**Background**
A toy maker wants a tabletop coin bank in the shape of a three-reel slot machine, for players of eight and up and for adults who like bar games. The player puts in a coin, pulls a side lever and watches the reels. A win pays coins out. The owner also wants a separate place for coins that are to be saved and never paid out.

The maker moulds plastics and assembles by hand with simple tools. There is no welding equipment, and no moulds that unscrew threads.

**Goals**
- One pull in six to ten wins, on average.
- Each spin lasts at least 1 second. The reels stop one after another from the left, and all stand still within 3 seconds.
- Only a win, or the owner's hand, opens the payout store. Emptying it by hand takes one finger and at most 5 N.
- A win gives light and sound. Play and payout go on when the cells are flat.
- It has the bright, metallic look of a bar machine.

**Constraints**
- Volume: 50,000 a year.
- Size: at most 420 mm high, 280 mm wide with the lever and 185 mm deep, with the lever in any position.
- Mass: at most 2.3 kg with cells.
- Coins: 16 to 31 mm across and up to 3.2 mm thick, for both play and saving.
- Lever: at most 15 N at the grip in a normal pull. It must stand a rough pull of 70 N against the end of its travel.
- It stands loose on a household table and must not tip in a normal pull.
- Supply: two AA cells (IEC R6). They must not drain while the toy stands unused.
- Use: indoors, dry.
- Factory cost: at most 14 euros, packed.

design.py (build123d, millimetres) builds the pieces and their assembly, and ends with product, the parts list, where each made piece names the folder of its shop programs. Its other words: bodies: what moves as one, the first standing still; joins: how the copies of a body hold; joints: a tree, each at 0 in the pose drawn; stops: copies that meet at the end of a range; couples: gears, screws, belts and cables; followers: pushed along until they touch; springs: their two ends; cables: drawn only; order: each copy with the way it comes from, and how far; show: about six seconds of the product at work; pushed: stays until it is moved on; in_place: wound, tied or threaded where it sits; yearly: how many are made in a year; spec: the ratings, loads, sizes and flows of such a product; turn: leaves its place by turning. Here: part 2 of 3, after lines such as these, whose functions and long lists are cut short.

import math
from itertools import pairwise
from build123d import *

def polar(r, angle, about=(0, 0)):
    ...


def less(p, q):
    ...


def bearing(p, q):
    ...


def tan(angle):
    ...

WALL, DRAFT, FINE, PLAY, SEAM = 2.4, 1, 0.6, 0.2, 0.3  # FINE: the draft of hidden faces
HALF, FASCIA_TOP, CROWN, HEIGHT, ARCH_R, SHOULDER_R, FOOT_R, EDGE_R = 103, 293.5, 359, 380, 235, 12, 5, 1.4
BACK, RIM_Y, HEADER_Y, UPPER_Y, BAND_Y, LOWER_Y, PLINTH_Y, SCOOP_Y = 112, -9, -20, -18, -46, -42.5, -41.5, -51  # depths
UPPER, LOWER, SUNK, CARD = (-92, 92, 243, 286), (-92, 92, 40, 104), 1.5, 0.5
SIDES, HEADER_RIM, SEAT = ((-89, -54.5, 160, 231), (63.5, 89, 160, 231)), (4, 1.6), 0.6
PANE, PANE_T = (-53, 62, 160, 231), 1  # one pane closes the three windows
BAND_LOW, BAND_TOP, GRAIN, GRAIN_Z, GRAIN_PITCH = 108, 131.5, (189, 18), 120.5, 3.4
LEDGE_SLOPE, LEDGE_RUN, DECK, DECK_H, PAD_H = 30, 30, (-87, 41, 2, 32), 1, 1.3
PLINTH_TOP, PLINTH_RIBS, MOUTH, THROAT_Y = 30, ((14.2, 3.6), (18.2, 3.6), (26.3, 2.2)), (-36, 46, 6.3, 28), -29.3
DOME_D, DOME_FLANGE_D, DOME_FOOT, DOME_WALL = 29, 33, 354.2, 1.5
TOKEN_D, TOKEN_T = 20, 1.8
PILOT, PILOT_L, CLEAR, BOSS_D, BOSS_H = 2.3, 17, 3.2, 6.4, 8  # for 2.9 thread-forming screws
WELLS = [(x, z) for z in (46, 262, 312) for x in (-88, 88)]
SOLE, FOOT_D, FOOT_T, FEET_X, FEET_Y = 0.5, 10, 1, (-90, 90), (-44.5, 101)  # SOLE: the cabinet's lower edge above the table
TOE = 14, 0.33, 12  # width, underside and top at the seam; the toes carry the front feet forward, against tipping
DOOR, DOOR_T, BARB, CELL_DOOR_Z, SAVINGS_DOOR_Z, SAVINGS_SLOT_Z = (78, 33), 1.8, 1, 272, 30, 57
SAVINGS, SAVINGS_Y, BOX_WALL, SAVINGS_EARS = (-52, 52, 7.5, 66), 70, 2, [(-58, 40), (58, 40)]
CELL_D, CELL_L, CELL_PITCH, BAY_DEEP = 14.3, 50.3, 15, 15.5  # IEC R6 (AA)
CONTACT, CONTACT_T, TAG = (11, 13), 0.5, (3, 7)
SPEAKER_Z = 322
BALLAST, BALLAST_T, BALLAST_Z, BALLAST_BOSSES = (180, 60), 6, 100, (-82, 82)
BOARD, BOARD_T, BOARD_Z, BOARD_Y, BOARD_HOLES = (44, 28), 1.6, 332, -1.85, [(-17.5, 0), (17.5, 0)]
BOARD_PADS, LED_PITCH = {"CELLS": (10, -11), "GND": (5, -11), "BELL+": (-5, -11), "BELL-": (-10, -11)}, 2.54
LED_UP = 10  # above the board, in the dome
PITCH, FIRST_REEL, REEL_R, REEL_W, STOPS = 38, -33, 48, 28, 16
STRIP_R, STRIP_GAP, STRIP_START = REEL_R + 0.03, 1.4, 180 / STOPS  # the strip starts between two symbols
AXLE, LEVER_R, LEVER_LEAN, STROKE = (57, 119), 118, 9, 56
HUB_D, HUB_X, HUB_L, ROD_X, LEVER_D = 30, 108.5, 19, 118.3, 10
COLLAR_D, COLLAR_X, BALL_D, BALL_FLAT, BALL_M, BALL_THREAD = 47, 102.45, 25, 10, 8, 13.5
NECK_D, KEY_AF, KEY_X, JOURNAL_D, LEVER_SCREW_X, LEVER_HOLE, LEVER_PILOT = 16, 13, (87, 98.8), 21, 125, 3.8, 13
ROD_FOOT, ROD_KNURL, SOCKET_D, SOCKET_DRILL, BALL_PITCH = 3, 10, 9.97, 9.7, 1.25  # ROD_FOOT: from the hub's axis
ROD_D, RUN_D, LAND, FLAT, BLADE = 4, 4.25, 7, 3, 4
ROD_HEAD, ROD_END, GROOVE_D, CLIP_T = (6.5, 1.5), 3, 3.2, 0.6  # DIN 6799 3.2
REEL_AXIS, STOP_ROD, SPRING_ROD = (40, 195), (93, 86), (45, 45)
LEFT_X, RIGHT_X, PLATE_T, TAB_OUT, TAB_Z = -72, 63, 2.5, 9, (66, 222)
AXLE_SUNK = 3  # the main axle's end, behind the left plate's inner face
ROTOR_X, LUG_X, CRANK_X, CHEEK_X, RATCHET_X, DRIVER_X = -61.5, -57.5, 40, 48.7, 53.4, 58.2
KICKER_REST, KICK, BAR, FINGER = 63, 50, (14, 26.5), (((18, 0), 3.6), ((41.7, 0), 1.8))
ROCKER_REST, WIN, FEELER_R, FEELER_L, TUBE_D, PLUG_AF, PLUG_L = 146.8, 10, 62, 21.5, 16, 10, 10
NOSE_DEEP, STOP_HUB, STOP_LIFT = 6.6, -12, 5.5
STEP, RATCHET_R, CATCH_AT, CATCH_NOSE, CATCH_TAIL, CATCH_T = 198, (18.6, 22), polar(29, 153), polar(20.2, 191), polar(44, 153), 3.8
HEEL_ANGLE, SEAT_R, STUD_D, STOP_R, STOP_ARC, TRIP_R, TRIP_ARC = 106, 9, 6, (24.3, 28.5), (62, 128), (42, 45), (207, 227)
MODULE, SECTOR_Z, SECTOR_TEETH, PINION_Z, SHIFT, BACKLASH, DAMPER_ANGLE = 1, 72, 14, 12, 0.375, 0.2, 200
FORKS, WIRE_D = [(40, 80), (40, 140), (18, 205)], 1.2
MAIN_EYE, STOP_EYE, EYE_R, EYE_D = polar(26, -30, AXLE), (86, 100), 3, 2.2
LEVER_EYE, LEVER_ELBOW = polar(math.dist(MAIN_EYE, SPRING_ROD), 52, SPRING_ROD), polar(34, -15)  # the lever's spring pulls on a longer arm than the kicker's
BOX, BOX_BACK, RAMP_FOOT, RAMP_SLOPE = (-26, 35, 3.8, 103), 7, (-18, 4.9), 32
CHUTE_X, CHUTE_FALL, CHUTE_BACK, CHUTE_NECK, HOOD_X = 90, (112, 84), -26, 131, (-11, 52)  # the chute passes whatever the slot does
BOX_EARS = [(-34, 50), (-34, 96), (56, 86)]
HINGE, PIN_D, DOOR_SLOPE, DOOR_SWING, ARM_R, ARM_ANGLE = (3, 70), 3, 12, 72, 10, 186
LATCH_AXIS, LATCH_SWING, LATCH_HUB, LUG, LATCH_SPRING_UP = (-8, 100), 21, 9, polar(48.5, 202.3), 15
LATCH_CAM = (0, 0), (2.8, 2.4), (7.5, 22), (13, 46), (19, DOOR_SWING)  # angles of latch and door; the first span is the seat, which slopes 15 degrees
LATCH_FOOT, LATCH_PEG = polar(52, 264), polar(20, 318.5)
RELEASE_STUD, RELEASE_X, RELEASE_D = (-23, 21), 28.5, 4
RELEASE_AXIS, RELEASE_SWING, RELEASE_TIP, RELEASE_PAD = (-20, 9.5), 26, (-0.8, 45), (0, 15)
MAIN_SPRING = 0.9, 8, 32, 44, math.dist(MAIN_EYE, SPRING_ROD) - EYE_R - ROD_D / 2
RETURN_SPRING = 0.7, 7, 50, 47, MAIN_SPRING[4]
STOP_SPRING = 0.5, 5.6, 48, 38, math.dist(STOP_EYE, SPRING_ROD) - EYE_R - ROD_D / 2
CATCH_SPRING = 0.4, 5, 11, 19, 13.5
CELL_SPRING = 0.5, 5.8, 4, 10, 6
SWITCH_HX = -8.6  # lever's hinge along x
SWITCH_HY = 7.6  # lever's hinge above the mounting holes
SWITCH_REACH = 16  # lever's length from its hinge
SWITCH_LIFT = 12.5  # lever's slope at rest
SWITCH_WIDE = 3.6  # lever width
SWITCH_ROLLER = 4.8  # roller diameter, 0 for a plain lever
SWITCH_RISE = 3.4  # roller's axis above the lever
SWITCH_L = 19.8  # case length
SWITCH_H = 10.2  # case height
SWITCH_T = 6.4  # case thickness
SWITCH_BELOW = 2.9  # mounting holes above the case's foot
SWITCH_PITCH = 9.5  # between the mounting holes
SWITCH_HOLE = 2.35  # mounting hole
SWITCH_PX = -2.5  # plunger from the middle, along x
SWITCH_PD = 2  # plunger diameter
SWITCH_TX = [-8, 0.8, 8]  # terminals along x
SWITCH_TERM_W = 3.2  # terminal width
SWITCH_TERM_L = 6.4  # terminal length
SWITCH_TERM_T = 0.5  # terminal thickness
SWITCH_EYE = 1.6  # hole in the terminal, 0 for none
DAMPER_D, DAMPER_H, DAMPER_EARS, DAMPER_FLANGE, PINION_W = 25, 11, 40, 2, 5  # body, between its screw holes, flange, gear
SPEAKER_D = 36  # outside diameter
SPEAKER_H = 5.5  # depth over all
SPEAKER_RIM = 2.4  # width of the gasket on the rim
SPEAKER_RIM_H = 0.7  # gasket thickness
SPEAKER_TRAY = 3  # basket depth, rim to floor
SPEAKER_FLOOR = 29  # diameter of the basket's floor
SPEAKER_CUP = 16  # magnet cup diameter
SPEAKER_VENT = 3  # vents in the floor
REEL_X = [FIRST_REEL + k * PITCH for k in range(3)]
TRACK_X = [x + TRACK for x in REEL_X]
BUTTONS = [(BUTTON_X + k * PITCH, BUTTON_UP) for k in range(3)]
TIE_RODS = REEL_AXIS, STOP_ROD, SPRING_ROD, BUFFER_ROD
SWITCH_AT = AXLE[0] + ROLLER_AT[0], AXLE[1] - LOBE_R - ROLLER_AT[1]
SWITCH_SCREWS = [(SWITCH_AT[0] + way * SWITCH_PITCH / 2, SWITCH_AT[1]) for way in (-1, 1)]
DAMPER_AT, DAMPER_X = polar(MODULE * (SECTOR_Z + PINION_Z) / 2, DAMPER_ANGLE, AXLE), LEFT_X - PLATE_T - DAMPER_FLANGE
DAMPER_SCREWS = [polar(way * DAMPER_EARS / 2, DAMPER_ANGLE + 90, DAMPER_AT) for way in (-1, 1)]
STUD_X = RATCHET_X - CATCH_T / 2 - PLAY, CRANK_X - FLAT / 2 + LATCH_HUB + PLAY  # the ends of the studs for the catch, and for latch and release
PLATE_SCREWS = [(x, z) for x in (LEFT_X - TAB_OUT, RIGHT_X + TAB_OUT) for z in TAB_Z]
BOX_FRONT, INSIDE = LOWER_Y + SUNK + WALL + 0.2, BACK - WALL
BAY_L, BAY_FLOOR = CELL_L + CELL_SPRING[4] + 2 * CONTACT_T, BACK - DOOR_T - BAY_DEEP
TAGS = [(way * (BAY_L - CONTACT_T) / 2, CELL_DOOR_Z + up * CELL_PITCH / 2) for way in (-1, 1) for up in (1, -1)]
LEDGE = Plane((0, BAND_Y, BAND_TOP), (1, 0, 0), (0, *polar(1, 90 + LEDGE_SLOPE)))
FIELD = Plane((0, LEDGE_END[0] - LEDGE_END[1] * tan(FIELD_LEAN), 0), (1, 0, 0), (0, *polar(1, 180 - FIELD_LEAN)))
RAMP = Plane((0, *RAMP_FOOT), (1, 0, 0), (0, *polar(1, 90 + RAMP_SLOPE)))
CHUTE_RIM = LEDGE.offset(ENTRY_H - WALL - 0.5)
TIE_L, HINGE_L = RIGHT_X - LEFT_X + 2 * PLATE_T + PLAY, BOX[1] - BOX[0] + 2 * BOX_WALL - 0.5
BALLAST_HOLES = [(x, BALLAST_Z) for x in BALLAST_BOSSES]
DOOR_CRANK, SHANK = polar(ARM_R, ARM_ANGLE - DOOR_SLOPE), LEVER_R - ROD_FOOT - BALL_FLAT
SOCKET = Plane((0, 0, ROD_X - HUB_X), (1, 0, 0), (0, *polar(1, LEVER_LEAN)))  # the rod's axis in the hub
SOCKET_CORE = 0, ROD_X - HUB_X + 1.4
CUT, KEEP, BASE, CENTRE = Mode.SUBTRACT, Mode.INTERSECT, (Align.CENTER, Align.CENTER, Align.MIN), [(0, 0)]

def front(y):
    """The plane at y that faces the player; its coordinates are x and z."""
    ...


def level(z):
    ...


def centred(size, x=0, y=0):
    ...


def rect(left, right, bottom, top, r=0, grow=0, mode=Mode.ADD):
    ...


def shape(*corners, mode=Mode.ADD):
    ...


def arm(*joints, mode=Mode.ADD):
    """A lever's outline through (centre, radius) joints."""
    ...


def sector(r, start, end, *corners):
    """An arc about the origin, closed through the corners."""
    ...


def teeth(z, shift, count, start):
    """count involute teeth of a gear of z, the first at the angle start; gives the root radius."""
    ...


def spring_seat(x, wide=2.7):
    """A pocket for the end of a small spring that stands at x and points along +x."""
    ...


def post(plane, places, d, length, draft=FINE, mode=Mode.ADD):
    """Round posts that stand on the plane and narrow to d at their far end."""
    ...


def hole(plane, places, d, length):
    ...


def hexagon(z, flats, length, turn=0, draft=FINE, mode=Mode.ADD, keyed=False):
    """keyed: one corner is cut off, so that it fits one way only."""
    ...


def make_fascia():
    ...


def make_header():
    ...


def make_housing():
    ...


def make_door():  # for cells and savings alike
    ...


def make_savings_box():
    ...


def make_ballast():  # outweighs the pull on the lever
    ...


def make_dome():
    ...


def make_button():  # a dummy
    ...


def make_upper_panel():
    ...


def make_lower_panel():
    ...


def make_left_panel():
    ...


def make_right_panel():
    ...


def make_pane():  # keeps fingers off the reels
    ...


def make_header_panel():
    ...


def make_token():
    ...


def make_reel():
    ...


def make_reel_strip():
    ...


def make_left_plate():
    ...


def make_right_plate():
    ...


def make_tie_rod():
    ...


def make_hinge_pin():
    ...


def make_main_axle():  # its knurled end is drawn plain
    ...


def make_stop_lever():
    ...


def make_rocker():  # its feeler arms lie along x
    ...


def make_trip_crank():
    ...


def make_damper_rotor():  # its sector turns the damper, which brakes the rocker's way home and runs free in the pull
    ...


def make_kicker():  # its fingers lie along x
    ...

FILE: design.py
def make_driver():  # its journal and the catch's stud, nose and tail get a PTFE grease for plastics at assembly
    face, catch, eye = BLADE / 2, RATCHET_X - DRIVER_X, less(LEVER_EYE, AXLE)
    shoulder, web, end = RIGHT_X - PLAY - DRIVER_X, KEY_X[0] - DRIVER_X, KEY_X[1] - DRIVER_X
    with BuildPart() as driver:
        with BuildSketch(level(-face)):
            arm(((0, 0), 9), (CATCH_AT, 5.5))
            arm(((0, 0), 4.5), (LEVER_ELBOW, 3.5), (eye, EYE_R))
            sector(STOP_R[0] - 0.5, -15, STOP_ARC[1] + 25, (0, 0))
            for ends in (-10, STOP_ARC[0] - STROKE), (STOP_ARC[1], STOP_ARC[1] + 25):  # the teeth that meet the ledge
                sector(STOP_R[1], *ends, (0, 0))
        extrude(amount=BLADE, taper=FINE)
        post(level(-face), CENTRE, JOURNAL_D + 3.6, face + shoulder)
        post(level(shoulder), CENTRE, JOURNAL_D - 2 * (end - shoulder) * tan(FINE), end - shoulder)
        with BuildSketch(level(-face)):  # cored between four ribs
            Circle(JOURNAL_D / 2 - 2.5)
            Circle(4.5, mode=CUT)
            with PolarLocations(0, 2, angular_range=180):
                Rectangle(JOURNAL_D, 1.4, mode=CUT)
        extrude(amount=face + web - 2.5, taper=FINE, mode=CUT)
        hexagon(end, KEY_AF + 0.35, web - end, mode=CUT)
        post(level(-face), CENTRE, 8.8, catch + BLADE + PLAY)
        post(level(-face), [CATCH_AT], 9, catch + face + CATCH_T / 2 + PLAY, 0)
        post(level(catch + CATCH_T / 2 + PLAY), [CATCH_AT], STUD_D, -CATCH_T - 2 * PLAY, 0)
        with BuildSketch(level(-face)):  # seat of the catch spring
            with Locations(Rot(Z=HEEL_ANGLE)):
                spring_seat(SEAT_R)
        extrude(amount=catch + face - 2.2, taper=FINE)  # it clears the kicker's cheek with the end play taken up
        hole(level(catch), CENTRE, RUN_D, RIGHT_X + 0.4 - RATCHET_X)
        post(level(0), CENTRE, 3.4, web - LEVER_PILOT, mode=CUT)
        post(level(web), CENTRE, 2.55, -LEVER_PILOT, mode=CUT)  # pilot for the lever's screw
        hole(level(face), [CATCH_AT], PILOT, catch - 2 * BLADE)
        hole(level(-face), [eye], EYE_D, BLADE)
    return driver.part

def make_catch():
    heel = SEAT_R + CATCH_SPRING[4]
    with BuildPart() as catch:
        with BuildSketch():
            with Locations(less((0, 0), CATCH_AT)):
                with Locations(Rot(Z=HEEL_ANGLE)):
                    shape((heel, 3), (heel, 1), (heel - 2.5, 0.8), (heel - 2.5, -0.8), (heel, -1), (heel, -3), (heel + 3.5, -3), (heel + 3.5, 3))
            for joints in [(polar(28.3, 184.5), 5), (CATCH_NOSE, 1.5)], [(polar(29.5, 130), 2.3), (polar(heel + 2.4, HEEL_ANGLE + 6), 1.6)], [(CATCH_TAIL, 2)]:
                arm(((0, 0), 5.2), *[(less(p, CATCH_AT), r) for p, r in joints])
            Circle(STUD_D / 2 + 0.12, mode=CUT)
        extrude(amount=CATCH_T / 2, both=True)
    return catch.part


# ---- Lever


def make_hub(drilled=True):
    neck = KEY_X[1] + PLAY - HUB_X
    with BuildPart() as hub:
        post(Plane.XY, CENTRE, HUB_D - 0.4, HUB_L, DRAFT)
        fillet(hub.faces().sort_by(Axis.Z)[-1].edges(), 1.5)
        with BuildSketch():  # cored beside the rod's socket
            Circle(HUB_D / 2 - 2)
            Circle(NECK_D / 2 + 0.1, mode=CUT)
            Rectangle(LEVER_D + 4, HUB_D, mode=CUT)
        extrude(amount=HUB_L - WALL, taper=FINE, mode=CUT)
        with BuildSketch():
            Circle(HUB_D / 2 - 2)
            Circle(NECK_D / 2 + 0.1, mode=CUT)
        extrude(amount=3, taper=FINE, mode=CUT)
        post(Plane.XY, CENTRE, NECK_D - 0.2, neck, DRAFT)
        hexagon(neck, KEY_AF + 0.25, KEY_X[0] - KEY_X[1] - PLAY)
        post(level(KEY_X[0] - HUB_X), CENTRE, 7, HUB_X - KEY_X[0] + 4.3, mode=CUT)
        post(front(HUB_D / 2), [SOCKET_CORE], 6.4, HUB_D - 4, DRAFT, CUT)  # the rod's socket, cored upright and then reamed aslant
        post(level(HUB_L), CENTRE, 7.2, LEVER_SCREW_X - HUB_X - HUB_L, 2, CUT)
        if drilled:
            hole(Plane.XY, CENTRE, LEVER_HOLE, HUB_L)
            hole(SOCKET.offset(ROD_FOOT), CENTRE, SOCKET_D, HUB_D)
            hole(SOCKET.offset(ROD_FOOT), CENTRE, SOCKET_DRILL, -0.5)
            post(SOCKET.offset(ROD_FOOT - 0.5), CENTRE, SOCKET_DRILL - 4 * tan(59), -2, 59, CUT)
    return hub.part


def make_lever_rod():  # its knurled foot is drawn plain
    with BuildPart() as rod:
        post(Plane.XY, CENTRE, LEVER_D, SHANK, 0)
        chamfer(rod.edges().sort_by(Axis.Z)[0], 0.3)
        post(level(SHANK), CENTRE, BALL_M - 0.65 * BALL_PITCH, BALL_PITCH, 0)
        post(level(SHANK + BALL_PITCH), CENTRE, BALL_M, BALL_THREAD - BALL_PITCH, 0)  # M8
    return rod.part


def make_collar():
    high = HUB_X - 0.6 - COLLAR_X
    with BuildPart() as collar:
        with BuildSketch(Plane.XZ):
            r, bore = COLLAR_D / 2, NECK_D / 2 + 0.15
            shape((bore, -3.2), (bore + 1.8, -3.2), (bore + 1.85, 0), (bore + 2, high - 2), (r - 4.5, high - 2), (r - 2, 0), (r, 0), (r - 0.2, 1.5), (r - 3.5, high), (bore + 0.1, high))
        revolve(axis=Axis.Z)
    return collar.part


# ---- Coin box


def coin_room(grow):
    """The inside of coin box and chute, open at the top only under the coin slot; grown by the wall, their outside."""
    left, right, _, top = BOX
    with BuildPart() as room:
        with BuildSketch(front(BOX_FRONT)):
            rect(left - grow, right + grow, -5, top + grow)
        extrude(amount=BOX_FRONT - BOX_BACK - grow, taper=FINE)
        with BuildSketch(Plane.YZ):  # the ramp that lays the coins flat and sends them forward
            foot = RAMP_FOOT[0], RAMP_FOOT[1] - grow / math.cos(math.radians(RAMP_SLOPE))
            end = polar(60, RAMP_SLOPE, foot)
            shape(foot, end, (end[0], -10), (foot[0], -10))
        extrude(amount=HALF, both=True, mode=CUT)
        with BuildSketch(front(BOX_FRONT)):
            floor = (right - (0 if grow else 2), CHUTE_FALL[1] - 1.1 * grow), (CHUTE_X + grow, CHUTE_FALL[0] - grow / 2)
            hood = (HOOD_X[1] - grow, CHUTE_NECK + 0.6 * grow), (HOOD_X[0] - grow, top - 2 + 0.6 * grow)
            shape(*floor, (CHUTE_X + grow, CHUTE_NECK + 30), (HOOD_X[1] - grow, CHUTE_NECK + 30), *hood)
        extrude(amount=BOX_FRONT - CHUTE_BACK - grow, taper=FINE)
    return room.part


def box_ears():
    with BuildSketch(front(BOX_FRONT + BOSS_H)) as ears:
        for x, z in BOX_EARS:
            arm(((x, z), 4.5), ((BOX[0] + 5, z) if x < 0 else (x, z + 14), 4.5))
    return ears.sketch


def box_step():
    """Where the side walls step back behind the tray's cheeks, and stand clear of its floor."""
    y, z = THROAT_Y + PLAY, PLINTH_TOP
    with BuildPart() as step:
        with BuildSketch(Plane.YZ):
            shape((0, -10), (0, BOX[2] - 0.3), (y, BOX[2]), (y, z - 0.3), (BOX_FRONT + 1.2, z), (BOX_FRONT, z + 4), (BOX_FRONT, -10))
        extrude(amount=HALF, both=True)
    return step.part


def make_coin_box():
    wall, stud = Plane.YZ.offset(BOX[1] - 1), less(RELEASE_STUD, RELEASE_AXIS)
    reach, rest, pivots = math.hypot(*stud), bearing((0, 0), stud), [LATCH_AXIS, RELEASE_AXIS]
    with BuildPart() as box:
        add(coin_room(BOX_WALL))
        split(bisect_by=CHUTE_RIM, keep=Keep.BOTTOM)  # the chute ends close under the coin entry, so no coin gets into the works
        extrude(box_ears(), -BOX_WALL)
        post(wall, pivots, 8.6, CRANK_X - FLAT / 2 - PLAY - wall.origin.X, 0)
        post(wall, pivots, STUD_D, STUD_X[1] - wall.origin.X)
        post(wall, [(LATCH_AXIS[0] + LATCH_PEG[0], LATCH_AXIS[1] + LATCH_PEG[1])], 3, CRANK_X + FLAT / 2 - wall.origin.X)
        post(front(CHUTE_BACK + BOX_WALL), [(CRANK_X, LATCH_AXIS[1] + LATCH_SPRING_UP)], 3.6, -2.5)
        with BuildSketch(wall):
            with Locations(Pos(*RELEASE_AXIS) * Pos(*RELEASE_PAD) * Rot(Z=180)):
                spring_seat(-CATCH_SPRING[4])
        extrude(amount=CRANK_X + 2.7 - wall.origin.X, taper=FINE)
        add([coin_room(0), box_step()], mode=CUT)
        with BuildSketch(front(BOX_FRONT)):  # lips that reach into the hollow of the fascia's band
            add([front(BOX_FRONT).to_local_coords(face) for face in box.faces().group_by(Axis.Y)[0]])
            rect(-HALF, HALF, BAND_LOW + 2.5, BAND_TOP - 2.5, mode=KEEP)
        extrude(amount=BOX_FRONT - BAND_Y - WALL - 0.5, taper=FINE)
        hole(front(BOX_FRONT + BOSS_H), BOX_EARS, CLEAR, -BOX_WALL)
        post(Plane.YZ.offset(STUD_X[1]), pivots, PILOT - 0.2, -11, mode=CUT)
        hole(Plane.YZ.offset(-HALF), [HINGE], ROD_D + PLAY, 2 * HALF)
        with BuildSketch(wall):  # slots for the door's arm and the release's stud; their ends are the stops
            SlotArc(Edge.make_circle(ARM_R, Plane((*HINGE, 0)), ARM_ANGLE, ARM_ANGLE + DOOR_SWING - 3.4), PIN_D + 1.2)
            SlotArc(Edge.make_circle(reach, Plane((*RELEASE_AXIS, 0)), rest - RELEASE_SWING + 1.9, rest - 1.9), RELEASE_D + 1)
        extrude(amount=3.2, mode=CUT)
    return box.part


def make_trapdoor():  # its plate lies along x
    left, right, under = BOX[0] + 0.8, BOX[1] - 0.8, ROD_D / 2 + PLAY
    reach = (HINGE[0] - BOX_FRONT - 1.4) / math.cos(math.radians(DOOR_SLOPE))
    with BuildPart() as door:
        with BuildSketch(Plane.XZ.offset(-under)):
            rect(-reach, 3.7, left, right, r=1)
        extrude(amount=-BOX_WALL)
        for (x, y), r, start, end in ((0, 0), 3.5, left, left + 7), ((0, 0), 3.5, right - 7, right), (DOOR_CRANK, 3.1, right - 10, right):
            with BuildSketch(level(start)):
                with BuildLine():
                    ThreePointArc((x - r, y), (x, y - r), (x + r, y))
                    Polyline((x + r, y), (x + r + 0.05, under + 0.5), (x - r - 0.05, under + 0.5), (x - r, y))
                make_face()
            extrude(amount=end - start)
        hole(level(left), CENTRE, RUN_D, right - left)
        hole(level(right), [DOOR_CRANK], PIN_D, CRANK_X - 14 - right)  # blind: its floor sets the arm's length
    return door.part

def spring_pad(x, y, way):
    """The pip for a small spring that presses on a face at (x, y)."""
    shape((x - way, y + 1), (x, y + 1), (x + 2.5 * way, y + 0.8), (x + 2.5 * way, y - 0.8), (x, y - 1), (x - way, y - 1))


def lever_hub():
    post(level(FLAT / 2), CENTRE, STUD_D + 3.4, LATCH_HUB - FLAT)
    post(level(-FLAT / 2), CENTRE, STUD_D + 0.25, LATCH_HUB, mode=CUT)


def make_latch():
    pins = [less(polar(ARM_R, ARM_ANGLE + door, HINGE), LATCH_AXIS) for _, door in LATCH_CAM]
    track = [polar(math.hypot(*p), bearing((0, 0), p) - turn) for p, (turn, _) in zip(pins, LATCH_CAM)]  # of the door's arm, seen from the latch
    knee, pad = polar(PIN_D / 2 + 3.5, -15, track[0]), CHUTE_BACK + BOX_WALL + CATCH_SPRING[4] - LATCH_AXIS[0]
    with BuildPart() as latch:
        with BuildSketch():
            shape(*track, LATCH_FOOT, knee)
            arm(((0, 0), 5.5), (knee, 3.6), (LATCH_FOOT, 3))
            arm(*[(p, PIN_D / 2) for p in (*track, polar(16, 244, track[-1]))], mode=CUT)  # seat and ramp
            shape((0, 0), polar(21.5, 14.2), polar(21.8, 23), (0, 5.5))  # the tail that the trip crank lifts
            shape((pad, 2), (pad + 7, 2), (pad + 4, LATCH_SPRING_UP + 3), (pad, LATCH_SPRING_UP + 3))
            spring_pad(pad, LATCH_SPRING_UP, -1)
        extrude(amount=FLAT / 2, both=True)
        lever_hub()
    return latch.part


def make_release():
    stud, (pad, up) = less(RELEASE_STUD, RELEASE_AXIS), RELEASE_PAD
    with BuildPart() as release:
        with BuildSketch():
            arm(((0, 0), 5), (stud, 3), ((-4.5, up + 3), 3.5), (RELEASE_TIP, 2.5))
            rect(pad - 3, pad, up - 4, up + 3)
            spring_pad(pad, up, 1)
        extrude(amount=FLAT / 2, both=True)
        lever_hub()
        post(level(-FLAT / 2), [stud], RELEASE_D, RELEASE_X - CRANK_X + FLAT / 2)
        fillet(release.faces().sort_by(Axis.Z)[0].edges(), 1)
    return release.part


# ---- Springs, contacts and board


def coil(wire, outside, coils, free, fitted):  # a plain tube, without coils or hooks
    with BuildPart() as spring:
        post(Plane.XY, CENTRE, outside, fitted, 0)
        hole(Plane.XY, CENTRE, outside - 2 * wire, fitted)
    return spring.part


def make_main_spring():
    return coil(*MAIN_SPRING)


def make_return_spring():
    return coil(*RETURN_SPRING)


def make_stop_spring():
    return coil(*STOP_SPRING)


def make_catch_spring():
    return coil(*CATCH_SPRING)


def make_cell_spring():
    return coil(*CELL_SPRING)


def contact(tags, bent):
    """A plate whose tags are bent over behind the bay's floor."""
    r, back = 1.5 * CONTACT_T, -BOX_WALL - CONTACT_T / 2
    with BuildPart() as plate:
        with BuildSketch():
            rect(tags[0] - CONTACT[0] / 2, tags[-1] + CONTACT[0] / 2, 0, CONTACT[1], r=1)
            for x in [] if bent else tags:
                rect(x - TAG[0] / 2, x + TAG[0] / 2, -TAG[1], 0)
        extrude(amount=CONTACT_T)
        for x in tags if bent else []:
            with BuildLine(Plane.YZ.offset(x)):
                FilletPolyline((0, CONTACT_T / 2), (back, CONTACT_T / 2), (back, CONTACT_T / 2 + TAG[1] + back + (2 - math.pi / 2) * r), radius=r)
            with BuildSketch(Plane.XZ):
                rect(x - TAG[0] / 2, x + TAG[0] / 2, 0, CONTACT_T)
            sweep()
    return plate.part


def make_terminal(bent=True):
    return contact([0], bent)


def make_bridge(bent=True):
    return contact([-CELL_PITCH / 2, CELL_PITCH / 2], bent)


def make_board():  # its controller, bought programmed, starts anew at each win, flashes and rings for a few seconds, then sleeps on at most 1 µA; the program is not written out
    with BuildPart() as board:
        with BuildSketch():
            rect(*centred(BOARD))
        extrude(amount=BOARD_T)
        hole(Plane.XY, BOARD_HOLES, CLEAR, BOARD_T)
    return board.part


# ---- Bought parts


def turned(*corners):
    with BuildPart() as part:
        with BuildSketch(Plane.XZ):
            shape(*corners)
        revolve(axis=Axis.Z)
    return part.part


def make_screw(d, length):
    head = 1.9 * d
    return turned((0, -length), (0.1 * d, -length), (d / 2, 0.8 * d - length), (d / 2, 0), (head / 2, 0), (head / 2, 0.48 * d), (0.33 * head, 0.83 * d), (0, 0.83 * d))


def make_washer():
    return turned((1.6, 0), (4.5, 0), (4.5, 0.8), (1.6, 0.8))


def make_clip():
    with BuildPart() as clip:
        with BuildSketch():
            Circle(3.5)
            Circle(GROOVE_D / 2, mode=CUT)
            shape((0, -1.28), (7, -1.76), (7, 1.76), (0, 1.28), mode=CUT)
        extrude(amount=CLIP_T)
    return clip.part


def make_door_arm():
    return turned((0, 0), (PIN_D / 2 - 0.3, 0), (PIN_D / 2, 0.3), (PIN_D / 2, 15.7), (PIN_D / 2 - 0.3, 16), (0, 16))


def make_cell():
    return turned((0, 0), (CELL_D / 2, 0), (CELL_D / 2, CELL_L - 1.2), (2.55, CELL_L - 1.2), (2.55, CELL_L), (0, CELL_L))


def make_ball():
    with BuildPart() as ball:
        with Locations((0, 0, BALL_FLAT)):
            Sphere(BALL_D / 2)
        split(bisect_by=Plane.XY)
        hole(Plane.XY, CENTRE, BALL_M, 15.5)
    return ball.part


def make_led():
    with BuildPart() as led:
        post(Plane.XY, CENTRE, 5, 8.6, 0)
        fillet(led.edges().sort_by(Axis.Z)[-1], 2.49)
        post(Plane.XY, CENTRE, 5.8, 1, 0)
        with Locations((-LED_PITCH / 2, 0, -LED_UP - 4), (LED_PITCH / 2, 0, -LED_UP - 4)):
            Box(0.5, 0.5, LED_UP + 4, align=BASE)
    return led.part


def make_foot():
    return turned((0, 0), (FOOT_D / 2, 0), (FOOT_D / 2, -FOOT_T), (0, -FOOT_T))


def make_damper():
    ears = [(way * DAMPER_EARS / 2, 0) for way in (-1, 1)]
    with BuildPart() as damper:
        with BuildSketch():
            arm((ears[0], 5), ((0, 0), DAMPER_D / 2 + 0.5), (ears[1], 5))
        extrude(amount=DAMPER_FLANGE)
        post(Plane.XY, CENTRE, DAMPER_D, DAMPER_H, 0)
        hole(Plane.XY, ears, CLEAR, DAMPER_FLANGE)
        hole(level(DAMPER_H), CENTRE, 5.05, -DAMPER_FLANGE)
        hole(level(DAMPER_FLANGE), CENTRE, DAMPER_D - 2 * DAMPER_FLANGE, DAMPER_H - 2 * DAMPER_FLANGE)
    return damper.part


def make_damper_pinion():
    middle = ROTOR_X - DAMPER_X
    with BuildPart() as pinion:
        with BuildSketch(level(middle)):
            Circle(teeth(PINION_Z, SHIFT, PINION_Z, 180 / PINION_Z))
        extrude(amount=PINION_W / 2, both=True)
        post(level(middle), CENTRE, 5, DAMPER_H / 2 - middle, 0)
        post(level(DAMPER_FLANGE + PLAY / 2), CENTRE, DAMPER_D - 2 * DAMPER_FLANGE - PLAY, DAMPER_H - 2 * DAMPER_FLANGE - PLAY, 0)  # its vanes and clutch are a plain drum
    return pinion.part


def make_switch_case():
    top = SWITCH_H - SWITCH_BELOW
    with BuildPart() as case:
        with Locations((0, top - SWITCH_H / 2, SWITCH_T / 2)):
            Box(SWITCH_L, SWITCH_H, SWITCH_T)
        chamfer(case.edges().filter_by(Axis.Z), 0.4)
        with Locations((-SWITCH_PITCH / 2, 0, SWITCH_T / 2), (SWITCH_PITCH / 2, 0, SWITCH_T / 2)):
            Cylinder(SWITCH_HOLE / 2, SWITCH_T, mode=Mode.SUBTRACT)
        with Locations((SWITCH_PX, top - 1.4, SWITCH_T / 2)):
            Box(SWITCH_PD + 0.9, 2.8, SWITCH_PD + 0.1, mode=Mode.SUBTRACT)  # the plunger's guide
        with Locations((SWITCH_HX, SWITCH_HY, SWITCH_T / 2)):
            Cylinder(0.65, SWITCH_WIDE + 0.2, mode=Mode.SUBTRACT)  # groove for the lever's hinge
        with BuildSketch(Plane.XY.offset(SWITCH_T - 1.2)):
            with Locations((0, top - SWITCH_H / 2)):
                Rectangle(SWITCH_L, SWITCH_H)
                Rectangle(SWITCH_L - 0.4, SWITCH_H - 0.4, mode=Mode.SUBTRACT)
        extrude(amount=0.15, mode=Mode.SUBTRACT)  # joint of case and cover
    return case.part


def make_switch_lever():
    under = (SWITCH_PX - SWITCH_HX) * math.tan(math.radians(SWITCH_LIFT)) + SWITCH_HY  # the lever's height over the plunger
    foot = SWITCH_H - SWITCH_BELOW - 1
    with BuildPart() as lever:
        with Locations(Location((SWITCH_HX, SWITCH_HY, SWITCH_T / 2), (0, 0, SWITCH_LIFT))):
            Cylinder(0.6, SWITCH_WIDE)  # rolled end, the hinge
            with Locations((SWITCH_REACH / 2, 0, 0)):
                Box(SWITCH_REACH, 0.3, SWITCH_WIDE)
            if SWITCH_ROLLER:
                with Locations((SWITCH_REACH, SWITCH_RISE / 2 + 0.3, SWITCH_WIDE / 2 - 0.15), (SWITCH_REACH, SWITCH_RISE / 2 + 0.3, 0.15 - SWITCH_WIDE / 2)):
                    Box(2, SWITCH_RISE + 0.9, 0.3)  # ears
                with Locations((SWITCH_REACH, SWITCH_RISE, 0)):
                    Cylinder(SWITCH_ROLLER / 2, SWITCH_WIDE - 0.6)
                    Cylinder(0.6, SWITCH_WIDE + 0.4)
        with Locations(Location((SWITCH_PX, (under - 0.1 + foot) / 2, SWITCH_T / 2), (90, 0, 0))):
            Cylinder(SWITCH_PD / 2, under - 0.1 - foot)  # the plunger, which follows the lever
    return lever.part


def make_switch_terminals():
    with BuildPart() as tabs:
        with Locations(*[(x, -SWITCH_BELOW - SWITCH_TERM_L / 2, SWITCH_T / 2) for x in SWITCH_TX]):
            Box(SWITCH_TERM_T, SWITCH_TERM_L, SWITCH_TERM_W)
        if SWITCH_EYE:
            with Locations(*[Location((x, -SWITCH_BELOW - SWITCH_TERM_L + 2.2, SWITCH_T / 2), (0, 90, 0)) for x in SWITCH_TX]):
                Cylinder(SWITCH_EYE / 2, 2, mode=Mode.SUBTRACT)
    return tabs.part


def make_speaker_basket():
    a, b, g = SPEAKER_D / 2 - SPEAKER_RIM - 0.8, SPEAKER_FLOOR / 2, -SPEAKER_RIM_H
    with BuildPart() as basket:
        with BuildSketch(Plane.XZ):  # 0.5 mm sheet, pressed to a tray with a flat rim
            with BuildLine():
                Polyline((0, -SPEAKER_TRAY), (b, -SPEAKER_TRAY), (a, g), (SPEAKER_D / 2, g), (SPEAKER_D / 2, g - 0.5), (a + 0.5, g - 0.5), (b + 0.4, -SPEAKER_TRAY - 0.5), (0, -SPEAKER_TRAY - 0.5), close=True)
            make_face()
        revolve(axis=Axis.Z)
        with PolarLocations((SPEAKER_CUP + SPEAKER_FLOOR) / 4, 6):
            Cylinder(SPEAKER_VENT / 2, 100, mode=Mode.SUBTRACT)
        with Locations((0, 0, -SPEAKER_H)):
            Cylinder(SPEAKER_CUP / 2, SPEAKER_H - SPEAKER_TRAY, align=(Align.CENTER, Align.CENTER, Align.MIN))  # the magnet in its cup
        fillet(basket.edges().group_by(Axis.Z)[0], 0.5)
    return basket.part


def make_speaker_cone():
    a, g, c = SPEAKER_D / 2 - SPEAKER_RIM, -SPEAKER_RIM_H, SPEAKER_CUP * 0.36
    roll, low = 0.07 * SPEAKER_D, -SPEAKER_TRAY + 0.6
    with BuildPart() as cone:
        with BuildSketch(Plane.XZ):  # rim, roll, cone and dome: one curve drawn twice, 0.25 mm apart
            with BuildLine():
                for up in (0, 0.25):
                    Line((a - 0.02, g + up), (a - 0.8, g + up))
                    ThreePointArc((a - 0.8, g + up), (a - 0.8 - roll / 2, g + up + 0.1 * roll), (a - 0.8 - roll, g + up))
                    Line((a - 0.8 - roll, g + up), (c, low + up))
                    ThreePointArc((c, low + up), (c / 2, low + up + 0.19 * c), (0, low + up + 0.25 * c))
                Line((a - 0.02, g), (a - 0.02, g + 0.25))
                Line((0, low + 0.25 * c), (0, low + 0.25 * c + 0.25))
            make_face()
        revolve(axis=Axis.Z)
    return cone.part


def make_speaker_gasket():
    with BuildPart() as gasket:
        Cylinder(SPEAKER_D / 2, SPEAKER_RIM_H, align=(Align.CENTER, Align.CENTER, Align.MAX))
        Cylinder(SPEAKER_D / 2 - SPEAKER_RIM, SPEAKER_RIM_H, align=(Align.CENTER, Align.CENTER, Align.MAX), mode=Mode.SUBTRACT)
    return gasket.part


def make_speaker_terminals():
    wide = (SPEAKER_FLOOR - SPEAKER_CUP) / 2 - 0.6
    with BuildPart() as terminals:
        with Locations((0, -(SPEAKER_FLOOR + SPEAKER_CUP) / 4, -SPEAKER_TRAY - 0.5)):
            Box(SPEAKER_CUP * 0.38, wide, 0.6, align=(Align.CENTER, Align.CENTER, Align.MAX))
        with Locations((-SPEAKER_CUP * 0.1, -(SPEAKER_FLOOR + SPEAKER_CUP) / 4, -SPEAKER_TRAY - 1.1), (SPEAKER_CUP * 0.1, -(SPEAKER_FLOOR + SPEAKER_CUP) / 4, -SPEAKER_TRAY - 1.1)):
            Cylinder(min(wide, SPEAKER_CUP * 0.2) * 0.4, 0.2, align=(Align.CENTER, Align.CENTER, Align.MAX))  # solder
    return terminals.part


def across(point, x, turn=0):
    """The place of a piece whose pivot runs across the cabinet through the point."""
    return Plane.YZ.location * Pos(*point, x) * Rot(Z=turn)


def toward(start, way, x_dir=None):
    return Plane(origin=start, x_dir=x_dir, z_dir=way).location


def hooked(eye, x):
    """The place and the ends of a tension spring from an eye to the spring rod."""
    angle = bearing(SPRING_ROD, eye)
    low, high = (x, *polar(ROD_D / 2, angle, SPRING_ROD)), (x, *polar(-EYE_R, angle, eye))
    return toward(low, (0, *polar(1, angle))), low, high


X, Y, Z = Vector(1, 0, 0), Vector(0, 1, 0), Vector(0, 0, 1)
CATCH_AXIS, DOOR_ARM = (AXLE[0] + CATCH_AT[0], AXLE[1] + CATCH_AT[1]), polar(ARM_R, ARM_ANGLE, HINGE)
HEEL = [(RATCHET_X, *polar(SEAT_R + k * CATCH_SPRING[4], HEEL_ANGLE, AXLE)) for k in (0, 1)]
PAD = [(CRANK_X, CHUTE_BACK + BOX_WALL + k * CATCH_SPRING[4], LATCH_AXIS[1] + LATCH_SPRING_UP) for k in (0, 1)]
RELEASE_SEATS = [(CRANK_X, RELEASE_AXIS[0] + RELEASE_PAD[0] + k * CATCH_SPRING[4], RELEASE_AXIS[1] + RELEASE_PAD[1]) for k in (1, 0)]
STUDS = (STUD_X[0], CATCH_AXIS, -X), (STUD_X[1], LATCH_AXIS, X), (STUD_X[1], RELEASE_AXIS, X)
ROD_AT = Pos(ROD_X, *AXLE) * Rot(Y=LEVER_LEAN) * Pos(Z=ROD_FOOT)
FEET = [Pos(x, FEET_Y[0], TOE[1] - FEET_Y[0] * tan(DRAFT)) * Rot(X=-DRAFT) for x in FEET_X] + [Pos(x, FEET_Y[1], FOOT_T) for x in FEET_X]
SWITCH, SPEAKER = across(SWITCH_AT, ROTOR_X + SWITCH_T / 2) * Rot(Y=180), toward((0, INSIDE - 1, SPEAKER_Z), Y, X)
BOARD_AT = toward((0, BOARD_Y, BOARD_Z), Y, -X)
CELL_Y, CELL_END = BAY_FLOOR + CELL_D / 2, BAY_L / 2 - CONTACT_T
CELL_SEATS = [[(way * x, CELL_Y, CELL_DOOR_Z + way * CELL_PITCH / 2) for x in (CELL_END, CELL_END - CELL_SPRING[4])] for way in (1, -1)]
TOKENS = (-15.6, 0), (4.5, 0), (24.6, 0), (-2.2, 1), (18, 1), (-8, 2)  # across, layer; they lean on the ramp, with their edges on the tray's floor
TOKEN_UP = TOKEN_D / 2 - 3.15

if __name__ == "__main__":
    screw, short_screw, switch_screw, washer, clip = make_screw(2.9, 13), make_screw(2.9, 9.5), make_screw(2.2, 13), make_washer(), make_clip()
    button, reel, strip, stop_lever, tie_rod, door, token = make_button(), make_reel(), make_reel_strip(), make_stop_lever(), make_tie_rod(), make_door(), make_token()
    assembly = Compound(children=[
        Location() * make_fascia(),  # Fascia-1
        Location() * make_header(),  # Header-1
        Location() * make_housing(),  # Housing-1
        Pos(Z=DOME_FOOT) * make_dome(),  # Dome-1
        *[LEDGE.location * Pos(*at, DECK_H + PAD_H) * button for at in BUTTONS],  # Button
        front(HEADER_Y + SEAT).location * make_header_panel(),  # Header panel-1
        front(UPPER_Y + SUNK).location * make_upper_panel(),  # Upper panel-1
        front(LOWER_Y + SUNK).location * make_lower_panel(),  # Lower panel-1
        FIELD.offset(-SEAT).location * make_left_panel(),  # Left panel-1
        FIELD.offset(-SEAT).location * make_right_panel(),  # Right panel-1
        FIELD.offset(-PANE_T - 0.1).location * make_pane(),  # Pane-1
        *[toward((x, WALL, z), Y) * screw for x, z in WELLS],  # Case screw
        *[toward((0, BACK, z), Y, X) * door for z in (CELL_DOOR_Z, SAVINGS_DOOR_Z)],  # Door
        Location() * make_savings_box(),  # Savings box-1
        toward((0, INSIDE, BALLAST_Z), -Y, X) * make_ballast(),  # Ballast-1
        *[toward((x, INSIDE - BALLAST_T - 0.8, z), -Y) * make_screw(2.9, 6.5) for x, z in BALLAST_HOLES],  # Ballast screw
        *[place * make_foot() for place in FEET],  # Foot
        *[toward((x, 3, z), Y) * screw for x, z in PLATE_SCREWS],  # Plate screw

        *[toward((x, BOX_FRONT + BOSS_H + BOX_WALL, z), Y) * short_screw for x, z in BOX_EARS],  # Box screw
        *[toward((x, INSIDE - BOSS_H - BOX_WALL, z), -Y) * short_screw for x, z in SAVINGS_EARS],  # Box screw

        *[BOARD_AT * Pos(*at, BOARD_T) * short_screw for at in BOARD_HOLES],  # Board screw
        across(AXLE, LEFT_X) * make_left_plate(),  # Left plate-1
        across(AXLE, RIGHT_X) * make_right_plate(),  # Right plate-1
        *[across(rod, LEFT_X - PLATE_T) * tie_rod for rod in TIE_RODS],  # Tie rod
        *[across(rod, LEFT_X - PLATE_T + TIE_L) * clip for rod in TIE_RODS],  # Clip
        across(AXLE, LEFT_X - AXLE_SUNK) * make_main_axle(),  # Main axle-1
        *[across(REEL_AXIS, x) * reel for x in REEL_X],  # Reel
        *[across(REEL_AXIS, x, STRIP_START) * strip for x in REEL_X],  # Reel strip
        *[across(STOP_ROD, x) * stop_lever for x in TRACK_X],  # Stop lever
        *[hooked(STOP_EYE, x)[0] * make_stop_spring() for x in TRACK_X],  # Stop spring
        across(AXLE, 0, ROCKER_REST) * make_rocker(),  # Rocker-1
        across(AXLE, CRANK_X) * make_trip_crank(),  # Trip crank-1
        across(AXLE, ROTOR_X) * make_damper_rotor(),  # Damper rotor-1
        across(DAMPER_AT, DAMPER_X, DAMPER_ANGLE + 90) * make_damper(),  # Damper-1
        across(DAMPER_AT, DAMPER_X, DAMPER_ANGLE + 180) * make_damper_pinion(),  # Damper pinion-1
        *[toward((DAMPER_X, *at), -X) * short_screw for at in DAMPER_SCREWS],  # Damper screw
        across(AXLE, 0, KICKER_REST) * make_kicker(),  # Kicker-1
        across(AXLE, DRIVER_X) * make_driver(),  # Driver-1
        across(CATCH_AXIS, RATCHET_X) * make_catch(),  # Catch-1
        hooked(MAIN_EYE, CRANK_X)[0] * make_main_spring(),  # Main spring-1
        *[hooked(eye, x)[0] * make_return_spring() for eye, x in ((MAIN_EYE, CHEEK_X), (LEVER_EYE, DRIVER_X))],  # Return spring
        *[toward(a, Vector(b) - Vector(a)) * make_catch_spring() for a, b in (HEEL, PAD, RELEASE_SEATS)],  # Catch spring
        *[toward((x, *at), way) * washer for x, at, way in STUDS],  # Washer
        *[toward((x, INSIDE - BALLAST_T, z), -Y) * washer for x, z in BALLAST_HOLES],  # Washer
        *[toward((x, *at), way) * Pos(Z=0.8) * short_screw for x, at, way in STUDS],  # Stud screw
        across(AXLE, COLLAR_X) * make_collar(),  # Collar-1
        across(AXLE, HUB_X) * make_hub(),  # Hub-1
        ROD_AT * make_lever_rod(),  # Lever rod-1
        ROD_AT * Pos(Z=SHANK) * make_ball(),  # Ball-1
        across(AXLE, LEVER_SCREW_X) * make_screw(3.5, 50),  # Lever screw-1
        Location() * make_coin_box(),  # Coin box-1
        across(HINGE, 0, DOOR_SLOPE) * make_trapdoor(),  # Trapdoor-1
        across(DOOR_ARM, CRANK_X - 14) * make_door_arm(),  # Door arm-1
        toward((BOX[1] + BOX_WALL - 0.35, *HINGE), -X) * make_hinge_pin(),  # Hinge pin-1
        toward((BOX[1] + BOX_WALL - 0.35 - HINGE_L, *HINGE), -X, Y) * clip,  # Clip-5
        across(LATCH_AXIS, CRANK_X) * make_latch(),  # Latch-1
        across(RELEASE_AXIS, CRANK_X) * make_release(),  # Release-1
        SWITCH * make_switch_case(),  # Switch-1
        SWITCH * make_switch_lever(),  # Switch lever-1
        SWITCH * make_switch_terminals(),  # Switch tags-1
        *[across(at, ROTOR_X + SWITCH_T / 2) * switch_screw for at in SWITCH_SCREWS],  # Switch screw
        BOARD_AT * make_board(),  # Board-1
        Pos(Z=BOARD_Z + BOARD[1] / 2 + LED_UP) * make_led(),  # LED-1
        SPEAKER * make_speaker_basket(),  # Speaker-1
        SPEAKER * make_speaker_cone(),  # Speaker cone-1
        SPEAKER * make_speaker_gasket(),  # Speaker gasket-1
        SPEAKER * make_speaker_terminals(),  # Speaker pads-1
        *[toward((-BAY_L / 2, BAY_FLOOR, z), X, -Z) * make_terminal() for x, z in TAGS[:2]],  # Terminal
        toward((BAY_L / 2, BAY_FLOOR, CELL_DOOR_Z), -X, Z) * make_bridge(),  # Bridge-1
        *[toward(a, Vector(b) - Vector(a)) * make_cell_spring() for a, b in CELL_SEATS],  # Cell spring
        *[toward(b, Vector(b) - Vector(a)) * make_cell() for a, b in CELL_SEATS],  # Cell
        *[RAMP.location * Pos(x, TOKEN_UP - layer * TOKEN_T / tan(RAMP_SLOPE), layer * TOKEN_T) * token for x, layer in TOKENS],  # Token
    ])


def copies(name, count, first=1):
    return [f"{name}-{k}" for k in range(first, first + count)]


def made(material, finish, *names, **more):
    return {name: {"folder": name.lower().replace(" ", "_"), "material": material, "finish": finish, **more} for name in names}


def unit(bought, *parts, **more):
    return {name: {"bought": bought, "material": material, "finish": finish, "grams": grams, **more} for name, material, finish, grams in parts}


def hinge(name, point, x, span=None, on="frame", **more):
    return {"name": name, "type": "hinge", "on": on, "moves": name, "at": [x, *point], "axis": [1, 0, 0], **({"range": span} if span else {}), **more}


def put(names, way, travel, **more):
    return {"put": [names] if isinstance(names, str) else names, "from": list(way), "travel": travel, **more}


def wire(colour, *points):
    return {"d": WIRE_D, "finish": f"{colour} plastic", "through": [["frame", list(p)] for p in points]}


def pad(name):
    return (BOARD_AT * Pos(*BOARD_PADS[name], BOARD_T)).position


def riser(out, tag):
    """From a tag of the switch through the left plate's forks, up past the reels."""
    end, x = (SWITCH * Pos(tag, -SWITCH_BELOW - SWITCH_TERM_L, SWITCH_T / 2)).position, LEFT_X + out
    return end, end + (-2, -6, -3), (x, SPRING_ROD[0], SPRING_ROD[1] + 10), *[(x, y, z + up) for y, z in FORKS for up in (-12, 0, 12)], (x, 22, REEL_AXIS[1] + REEL_R + 10)


def slack(y):
    """The foot of a loop that lets the cabinet be opened; it hangs outside the left plate, clear of the reels."""
    return LEFT_X - 8, y, REEL_AXIS[1] + REEL_R


def bell(way):
    """From a pad of the board to one of the speaker."""
    start, end = pad("BELL+" if way < 0 else "BELL-"), (SPEAKER * Pos(way * SPEAKER_CUP / 10, -(SPEAKER_FLOOR + SPEAKER_CUP) / 4, -SPEAKER_TRAY - 1.3)).position
    return start, start + (0, 15, -3), (-45, 30 + 2 * way, 305), slack(52 + 2 * way), (-50, 75 + 2 * way, 315), end + (-4, -18, 0), end


PLUS, MINUS = [Vector(x + 3.5, BAY_FLOOR - BOX_WALL - CONTACT_T, z) for x, z in TAGS[:2]]
REELS = range(1, 4)
product = {
    "name": "Slot machine coin bank",
    "yearly": 50000,
    "pieces": {
        **made("ABS", "chrome", "Fascia"),
        **made("zinc", "chrome", "Hub"),
        **made("ABS", "black plastic", "Header", "Housing", "Door", "Savings box", "Collar", "Left plate"),
        **made("PBT-GF30", "black plastic", "Right plate"),
        **made("ABS", "dark grey plastic", "Coin box", "Trapdoor"),
        **made("ABS", "white plastic", "Reel"),
        **made("PC", "translucent #ff3a1a plastic", "Dome"),
        **made("PC", "translucent #c8101e plastic", "Button"),
        **made("PC", "clear", "Pane"),
        **made("PS", "#8e99a8 plastic", "Token"),
        **made("card", "#8c1418 paint", "Header panel", "Upper panel", "Left panel", "Right panel"),
        **made("card", "#b87412 paint", "Lower panel"),
        **made("card", "white paint", "Reel strip", flexible=True),
        **made("acetal (POM)", "light grey plastic", "Stop lever", "Rocker", "Damper rotor", "Catch", "Latch", "Release"),
        **made("PA6-GF30", "dark grey plastic", "Kicker", "Driver", "Trip crank"),
        **made("bolt steel 23MnB4", "zinc steel", "Tie rod", "Hinge pin", "Main axle"),
        **made("cold-heading steel C10C", "chrome", "Lever rod", threads=[{"male": True, "d": BALL_M, "pitch": BALL_PITCH, "from": [0, 0, SHANK + BALL_THREAD], "to": [0, 0, SHANK + BALL_PITCH]}]),
        **made("mild steel S235", "zinc steel", "Ballast"),
        **made("spring steel", "steel", "Main spring", "Return spring", "Stop spring", "Catch spring"),
        **made("spring steel", "nickel", "Cell spring"),
        **made("phosphor bronze", "nickel", "Terminal", "Bridge", set=True),
        **made("FR4", "green plastic", "Board"),
        **{name: {"bought": f"TAPPING {size}"} for name, size in {"Case screw": "2.9x13", "Plate screw": "2.9x13", "Box screw": "2.9x9.5", "Board screw": "2.9x9.5", "Stud screw": "2.9x9.5", "Damper screw": "2.9x9.5", "Ballast screw": "2.9x6.5", "Switch screw": "2.2x13", "Lever screw": "3.5x50"}.items()},
        "Washer": {"bought": "large washer ISO7093 M3, 9 x 0.8", "material": "steel", "finish": "zinc steel"},
        "Clip": {"bought": "DIN6799 3.2"},
        "Door arm": {"bought": "grooved pin ISO 8740 3 x 16", "material": "steel", "finish": "zinc steel"},
        "Ball": {"bought": "ball knob 25 mm, M8, red", "material": "bakelite", "finish": "#f01c10 plastic", "threads": [{"male": False, "d": BALL_M, "pitch": BALL_PITCH, "from": [0, 0, 0], "to": [0, 0, 14.5]}]},
        "Cell": {"bought": "CELL AA"},
        "LED": {"bought": "red LED lamp, 5 mm, 20 mA, leads cut to 14", "material": "epoxy", "finish": "clear", "grams": 0.3},
        "Foot": {"bought": "self-adhesive rubber foot 10 x 1", "material": "rubber", "finish": "black rubber"},
        **unit("sealed one-way rotary damper 25 mm, 0.1 N m at 20 rpm, free the other way, gear module 1, 12 teeth", ("Damper", "PC", "black plastic", 9), ("Damper pinion", "acetal (POM)", "white plastic", 3)),
        **unit("small loudspeaker 36 x 5.5, 32 ohm, 0.5 W", ("Speaker", "steel", "zinc steel", 8.5), ("Speaker gasket", "grey board", "grey plastic", 0.15), ("Speaker pads", "epoxy board with solder pads", "green plastic", 0.06)),
        **unit("small loudspeaker 36 x 5.5, 32 ohm, 0.5 W", ("Speaker cone", "paper or polyester film", "black plastic", 0.26), flexible=True),
        **unit("subminiature microswitch with lever, roller, 20 x 10, 5 A, solder", ("Switch", "pbt", "black plastic", 1.3), ("Switch lever", "stainless steel 301", "stainless steel", 0.25), ("Switch tags", "brass", "silver", 0.28)),
    },
    "bodies": {
        "frame": ["Housing-1"],
        "lever": ["Driver-1", "Hub-1", "Lever rod-1", "Ball-1", "Lever screw-1", "Washer-1", "Stud screw-1", "Catch spring-1"],
        "catch": ["Catch-1"],
        "kicker": ["Kicker-1"],
        "rocker": ["Rocker-1", "Trip crank-1", "Damper rotor-1"],
        **{f"stop {k}": [f"Stop lever-{k}"] for k in REELS},
        **{f"reel {k}": [f"Reel-{k}", f"Reel strip-{k}"] for k in REELS},
        "damper": ["Damper pinion-1"],
        "latch": ["Latch-1"],
        "release": ["Release-1"],
        "trapdoor": ["Trapdoor-1", "Door arm-1"],
        "switch": ["Switch lever-1"],
    },
    "joins": [
        *[[f"{name} panel-1", "Fascia-1", "glue"] for name in ("Upper", "Lower", "Left", "Right")],
        ["Pane-1", "Fascia-1", "glue"],
        ["Header panel-1", "Header-1", "glue"],
        *[[f"Reel strip-{k}", f"Reel-{k}", "glue"] for k in REELS],
        *[[name, "Fascia-1", "snap"] for name in copies("Button", 3)],
        *[[name, "Housing-1", "snap"] for name in copies("Door", 2)],
        *[[name, "Housing-1", "stake"] for name in ("Terminal-1", "Terminal-2", "Bridge-1")],  # their tags are bent over, not upset
        ["Cell spring-1", "Bridge-1", "solder"], ["Cell spring-2", "Terminal-2", "solder"], ["LED-1", "Board-1", "solder"],
        ["Speaker gasket-1", "Housing-1", "glue"],
        ["Ball-1", "Lever rod-1", "glue"],  # screwed on, with thread locker
        *[[name, on, "glue"] for name, on in zip(copies("Foot", 4), ("Fascia-1", "Fascia-1", "Housing-1", "Housing-1"))],
        ["Lever rod-1", "Hub-1", "press"], ["Door arm-1", "Trapdoor-1", "press"], ["Main axle-1", "Left plate-1", "press"],
        *[[name, "Rocker-1", "press"] for name in ("Trip crank-1", "Damper rotor-1")],  # snug only: the hexagons carry the torque and the plates keep them in
        *[[f"Token-{k}", on, "rests"] for k, on in ((1, "Coin box-1"), (2, "Coin box-1"), (3, "Coin box-1"), (4, "Token-1"), (4, "Token-2"), (5, "Token-2"), (5, "Token-3"), (6, "Token-4"))],
    ],
    "joints": [
        hinge("lever", AXLE, DRIVER_X, [0, STROKE]),
        hinge("catch", CATCH_AXIS, RATCHET_X, [-20, 0], on="lever"),
        hinge("kicker", AXLE, RATCHET_X, [0, KICK + 2]),  # the catch lets it go at KICK
        hinge("rocker", AXLE, 0, [-WIN, KICK + 2 - WIN]),
        *[hinge(f"stop {k}", STOP_ROD, x, [-STOP_LIFT, 0]) for k, x in zip(REELS, TRACK_X)],
        *[hinge(f"reel {k}", REEL_AXIS, x) for k, x in zip(REELS, REEL_X)],
        hinge("latch", LATCH_AXIS, CRANK_X, [0, LATCH_SWING]),
        hinge("release", RELEASE_AXIS, CRANK_X, [-RELEASE_SWING, 0]),
        hinge("damper", DAMPER_AT, ROTOR_X),
        hinge("trapdoor", HINGE, 0, [0, DOOR_SWING]),
        hinge("switch", (SWITCH_AT[0] - SWITCH_HX, SWITCH_AT[1] + SWITCH_HY), ROTOR_X, [0, SWITCH_LIFT + 0.5]),
    ],
    "couples": [{"follows": "damper", "drive": "rocker", "ratio": -SECTOR_Z / PINION_Z, "between": ["Damper pinion-1", "Damper rotor-1"]}],
    "stops": [
        *[{"joint": "lever", "at": at, "between": ["Driver-1", "Right plate-1"]} for at in (0, STROKE)],
        {"joint": "kicker", "at": 0, "between": ["Kicker-1", "Tie rod-4"]},
        {"joint": "rocker", "at": -WIN, "between": ["Trip crank-1", "Kicker-1"]},
        {"joint": "latch", "at": LATCH_SWING, "between": ["Latch-1", "Coin box-1"]},
        *[{"joint": "release", "at": at, "between": ["Release-1", "Coin box-1"]} for at in (-RELEASE_SWING, 0)],
        {"joint": "trapdoor", "at": DOOR_SWING, "between": ["Door arm-1", "Coin box-1"]},
    ],
    "followers": [
        {"joint": "catch", "between": ["Catch-1", "Right plate-1"], "pushed": True},
        {"joint": "kicker", "between": ["Kicker-1", "Catch-1"], "pushed": True},
        {"joint": "rocker", "between": ["Trip crank-1", "Kicker-1"], "pushed": True},
        *[{"joint": f"stop {k}", "between": [f"Stop lever-{k}", "Rocker-1", f"Reel-{k}"], "toward": 1} for k in REELS],
        *[{"joint": f"reel {k}", "between": [f"Reel-{k}", "Kicker-1"], "pushed": True} for k in REELS],
        {"joint": "latch", "between": ["Latch-1", "Trip crank-1", "Release-1"], "toward": -1},
        {"joint": "trapdoor", "between": ["Door arm-1", "Latch-1"], "toward": 1},
        {"joint": "switch", "between": ["Switch lever-1", "Damper rotor-1"], "toward": -1},
    ],
    "springs": [
        *[{"copy": copy, "from": ["frame", hooked(eye, x)[1]], "to": [body, hooked(eye, x)[2]]}
          for copy, body, eye, x in (("Main spring-1", "rocker", MAIN_EYE, CRANK_X), ("Return spring-1", "kicker", MAIN_EYE, CHEEK_X), ("Return spring-2", "lever", LEVER_EYE, DRIVER_X))],
        *[{"copy": f"Stop spring-{k}", "from": ["frame", hooked(STOP_EYE, x)[1]], "to": [f"stop {k}", hooked(STOP_EYE, x)[2]]} for k, x in zip(REELS, TRACK_X)],
        {"copy": "Catch spring-1", "from": ["lever", HEEL[0]], "to": ["catch", HEEL[1]]},
        *[{"copy": f"Cell spring-{k}", "from": ["frame", a], "to": ["frame", b]} for k, (a, b) in enumerate(CELL_SEATS, 1)],
        {"copy": "Catch spring-2", "from": ["frame", PAD[0]], "to": ["latch", PAD[1]]},
        {"copy": "Catch spring-3", "from": ["frame", RELEASE_SEATS[0]], "to": ["release", RELEASE_SEATS[1]]},
    ],
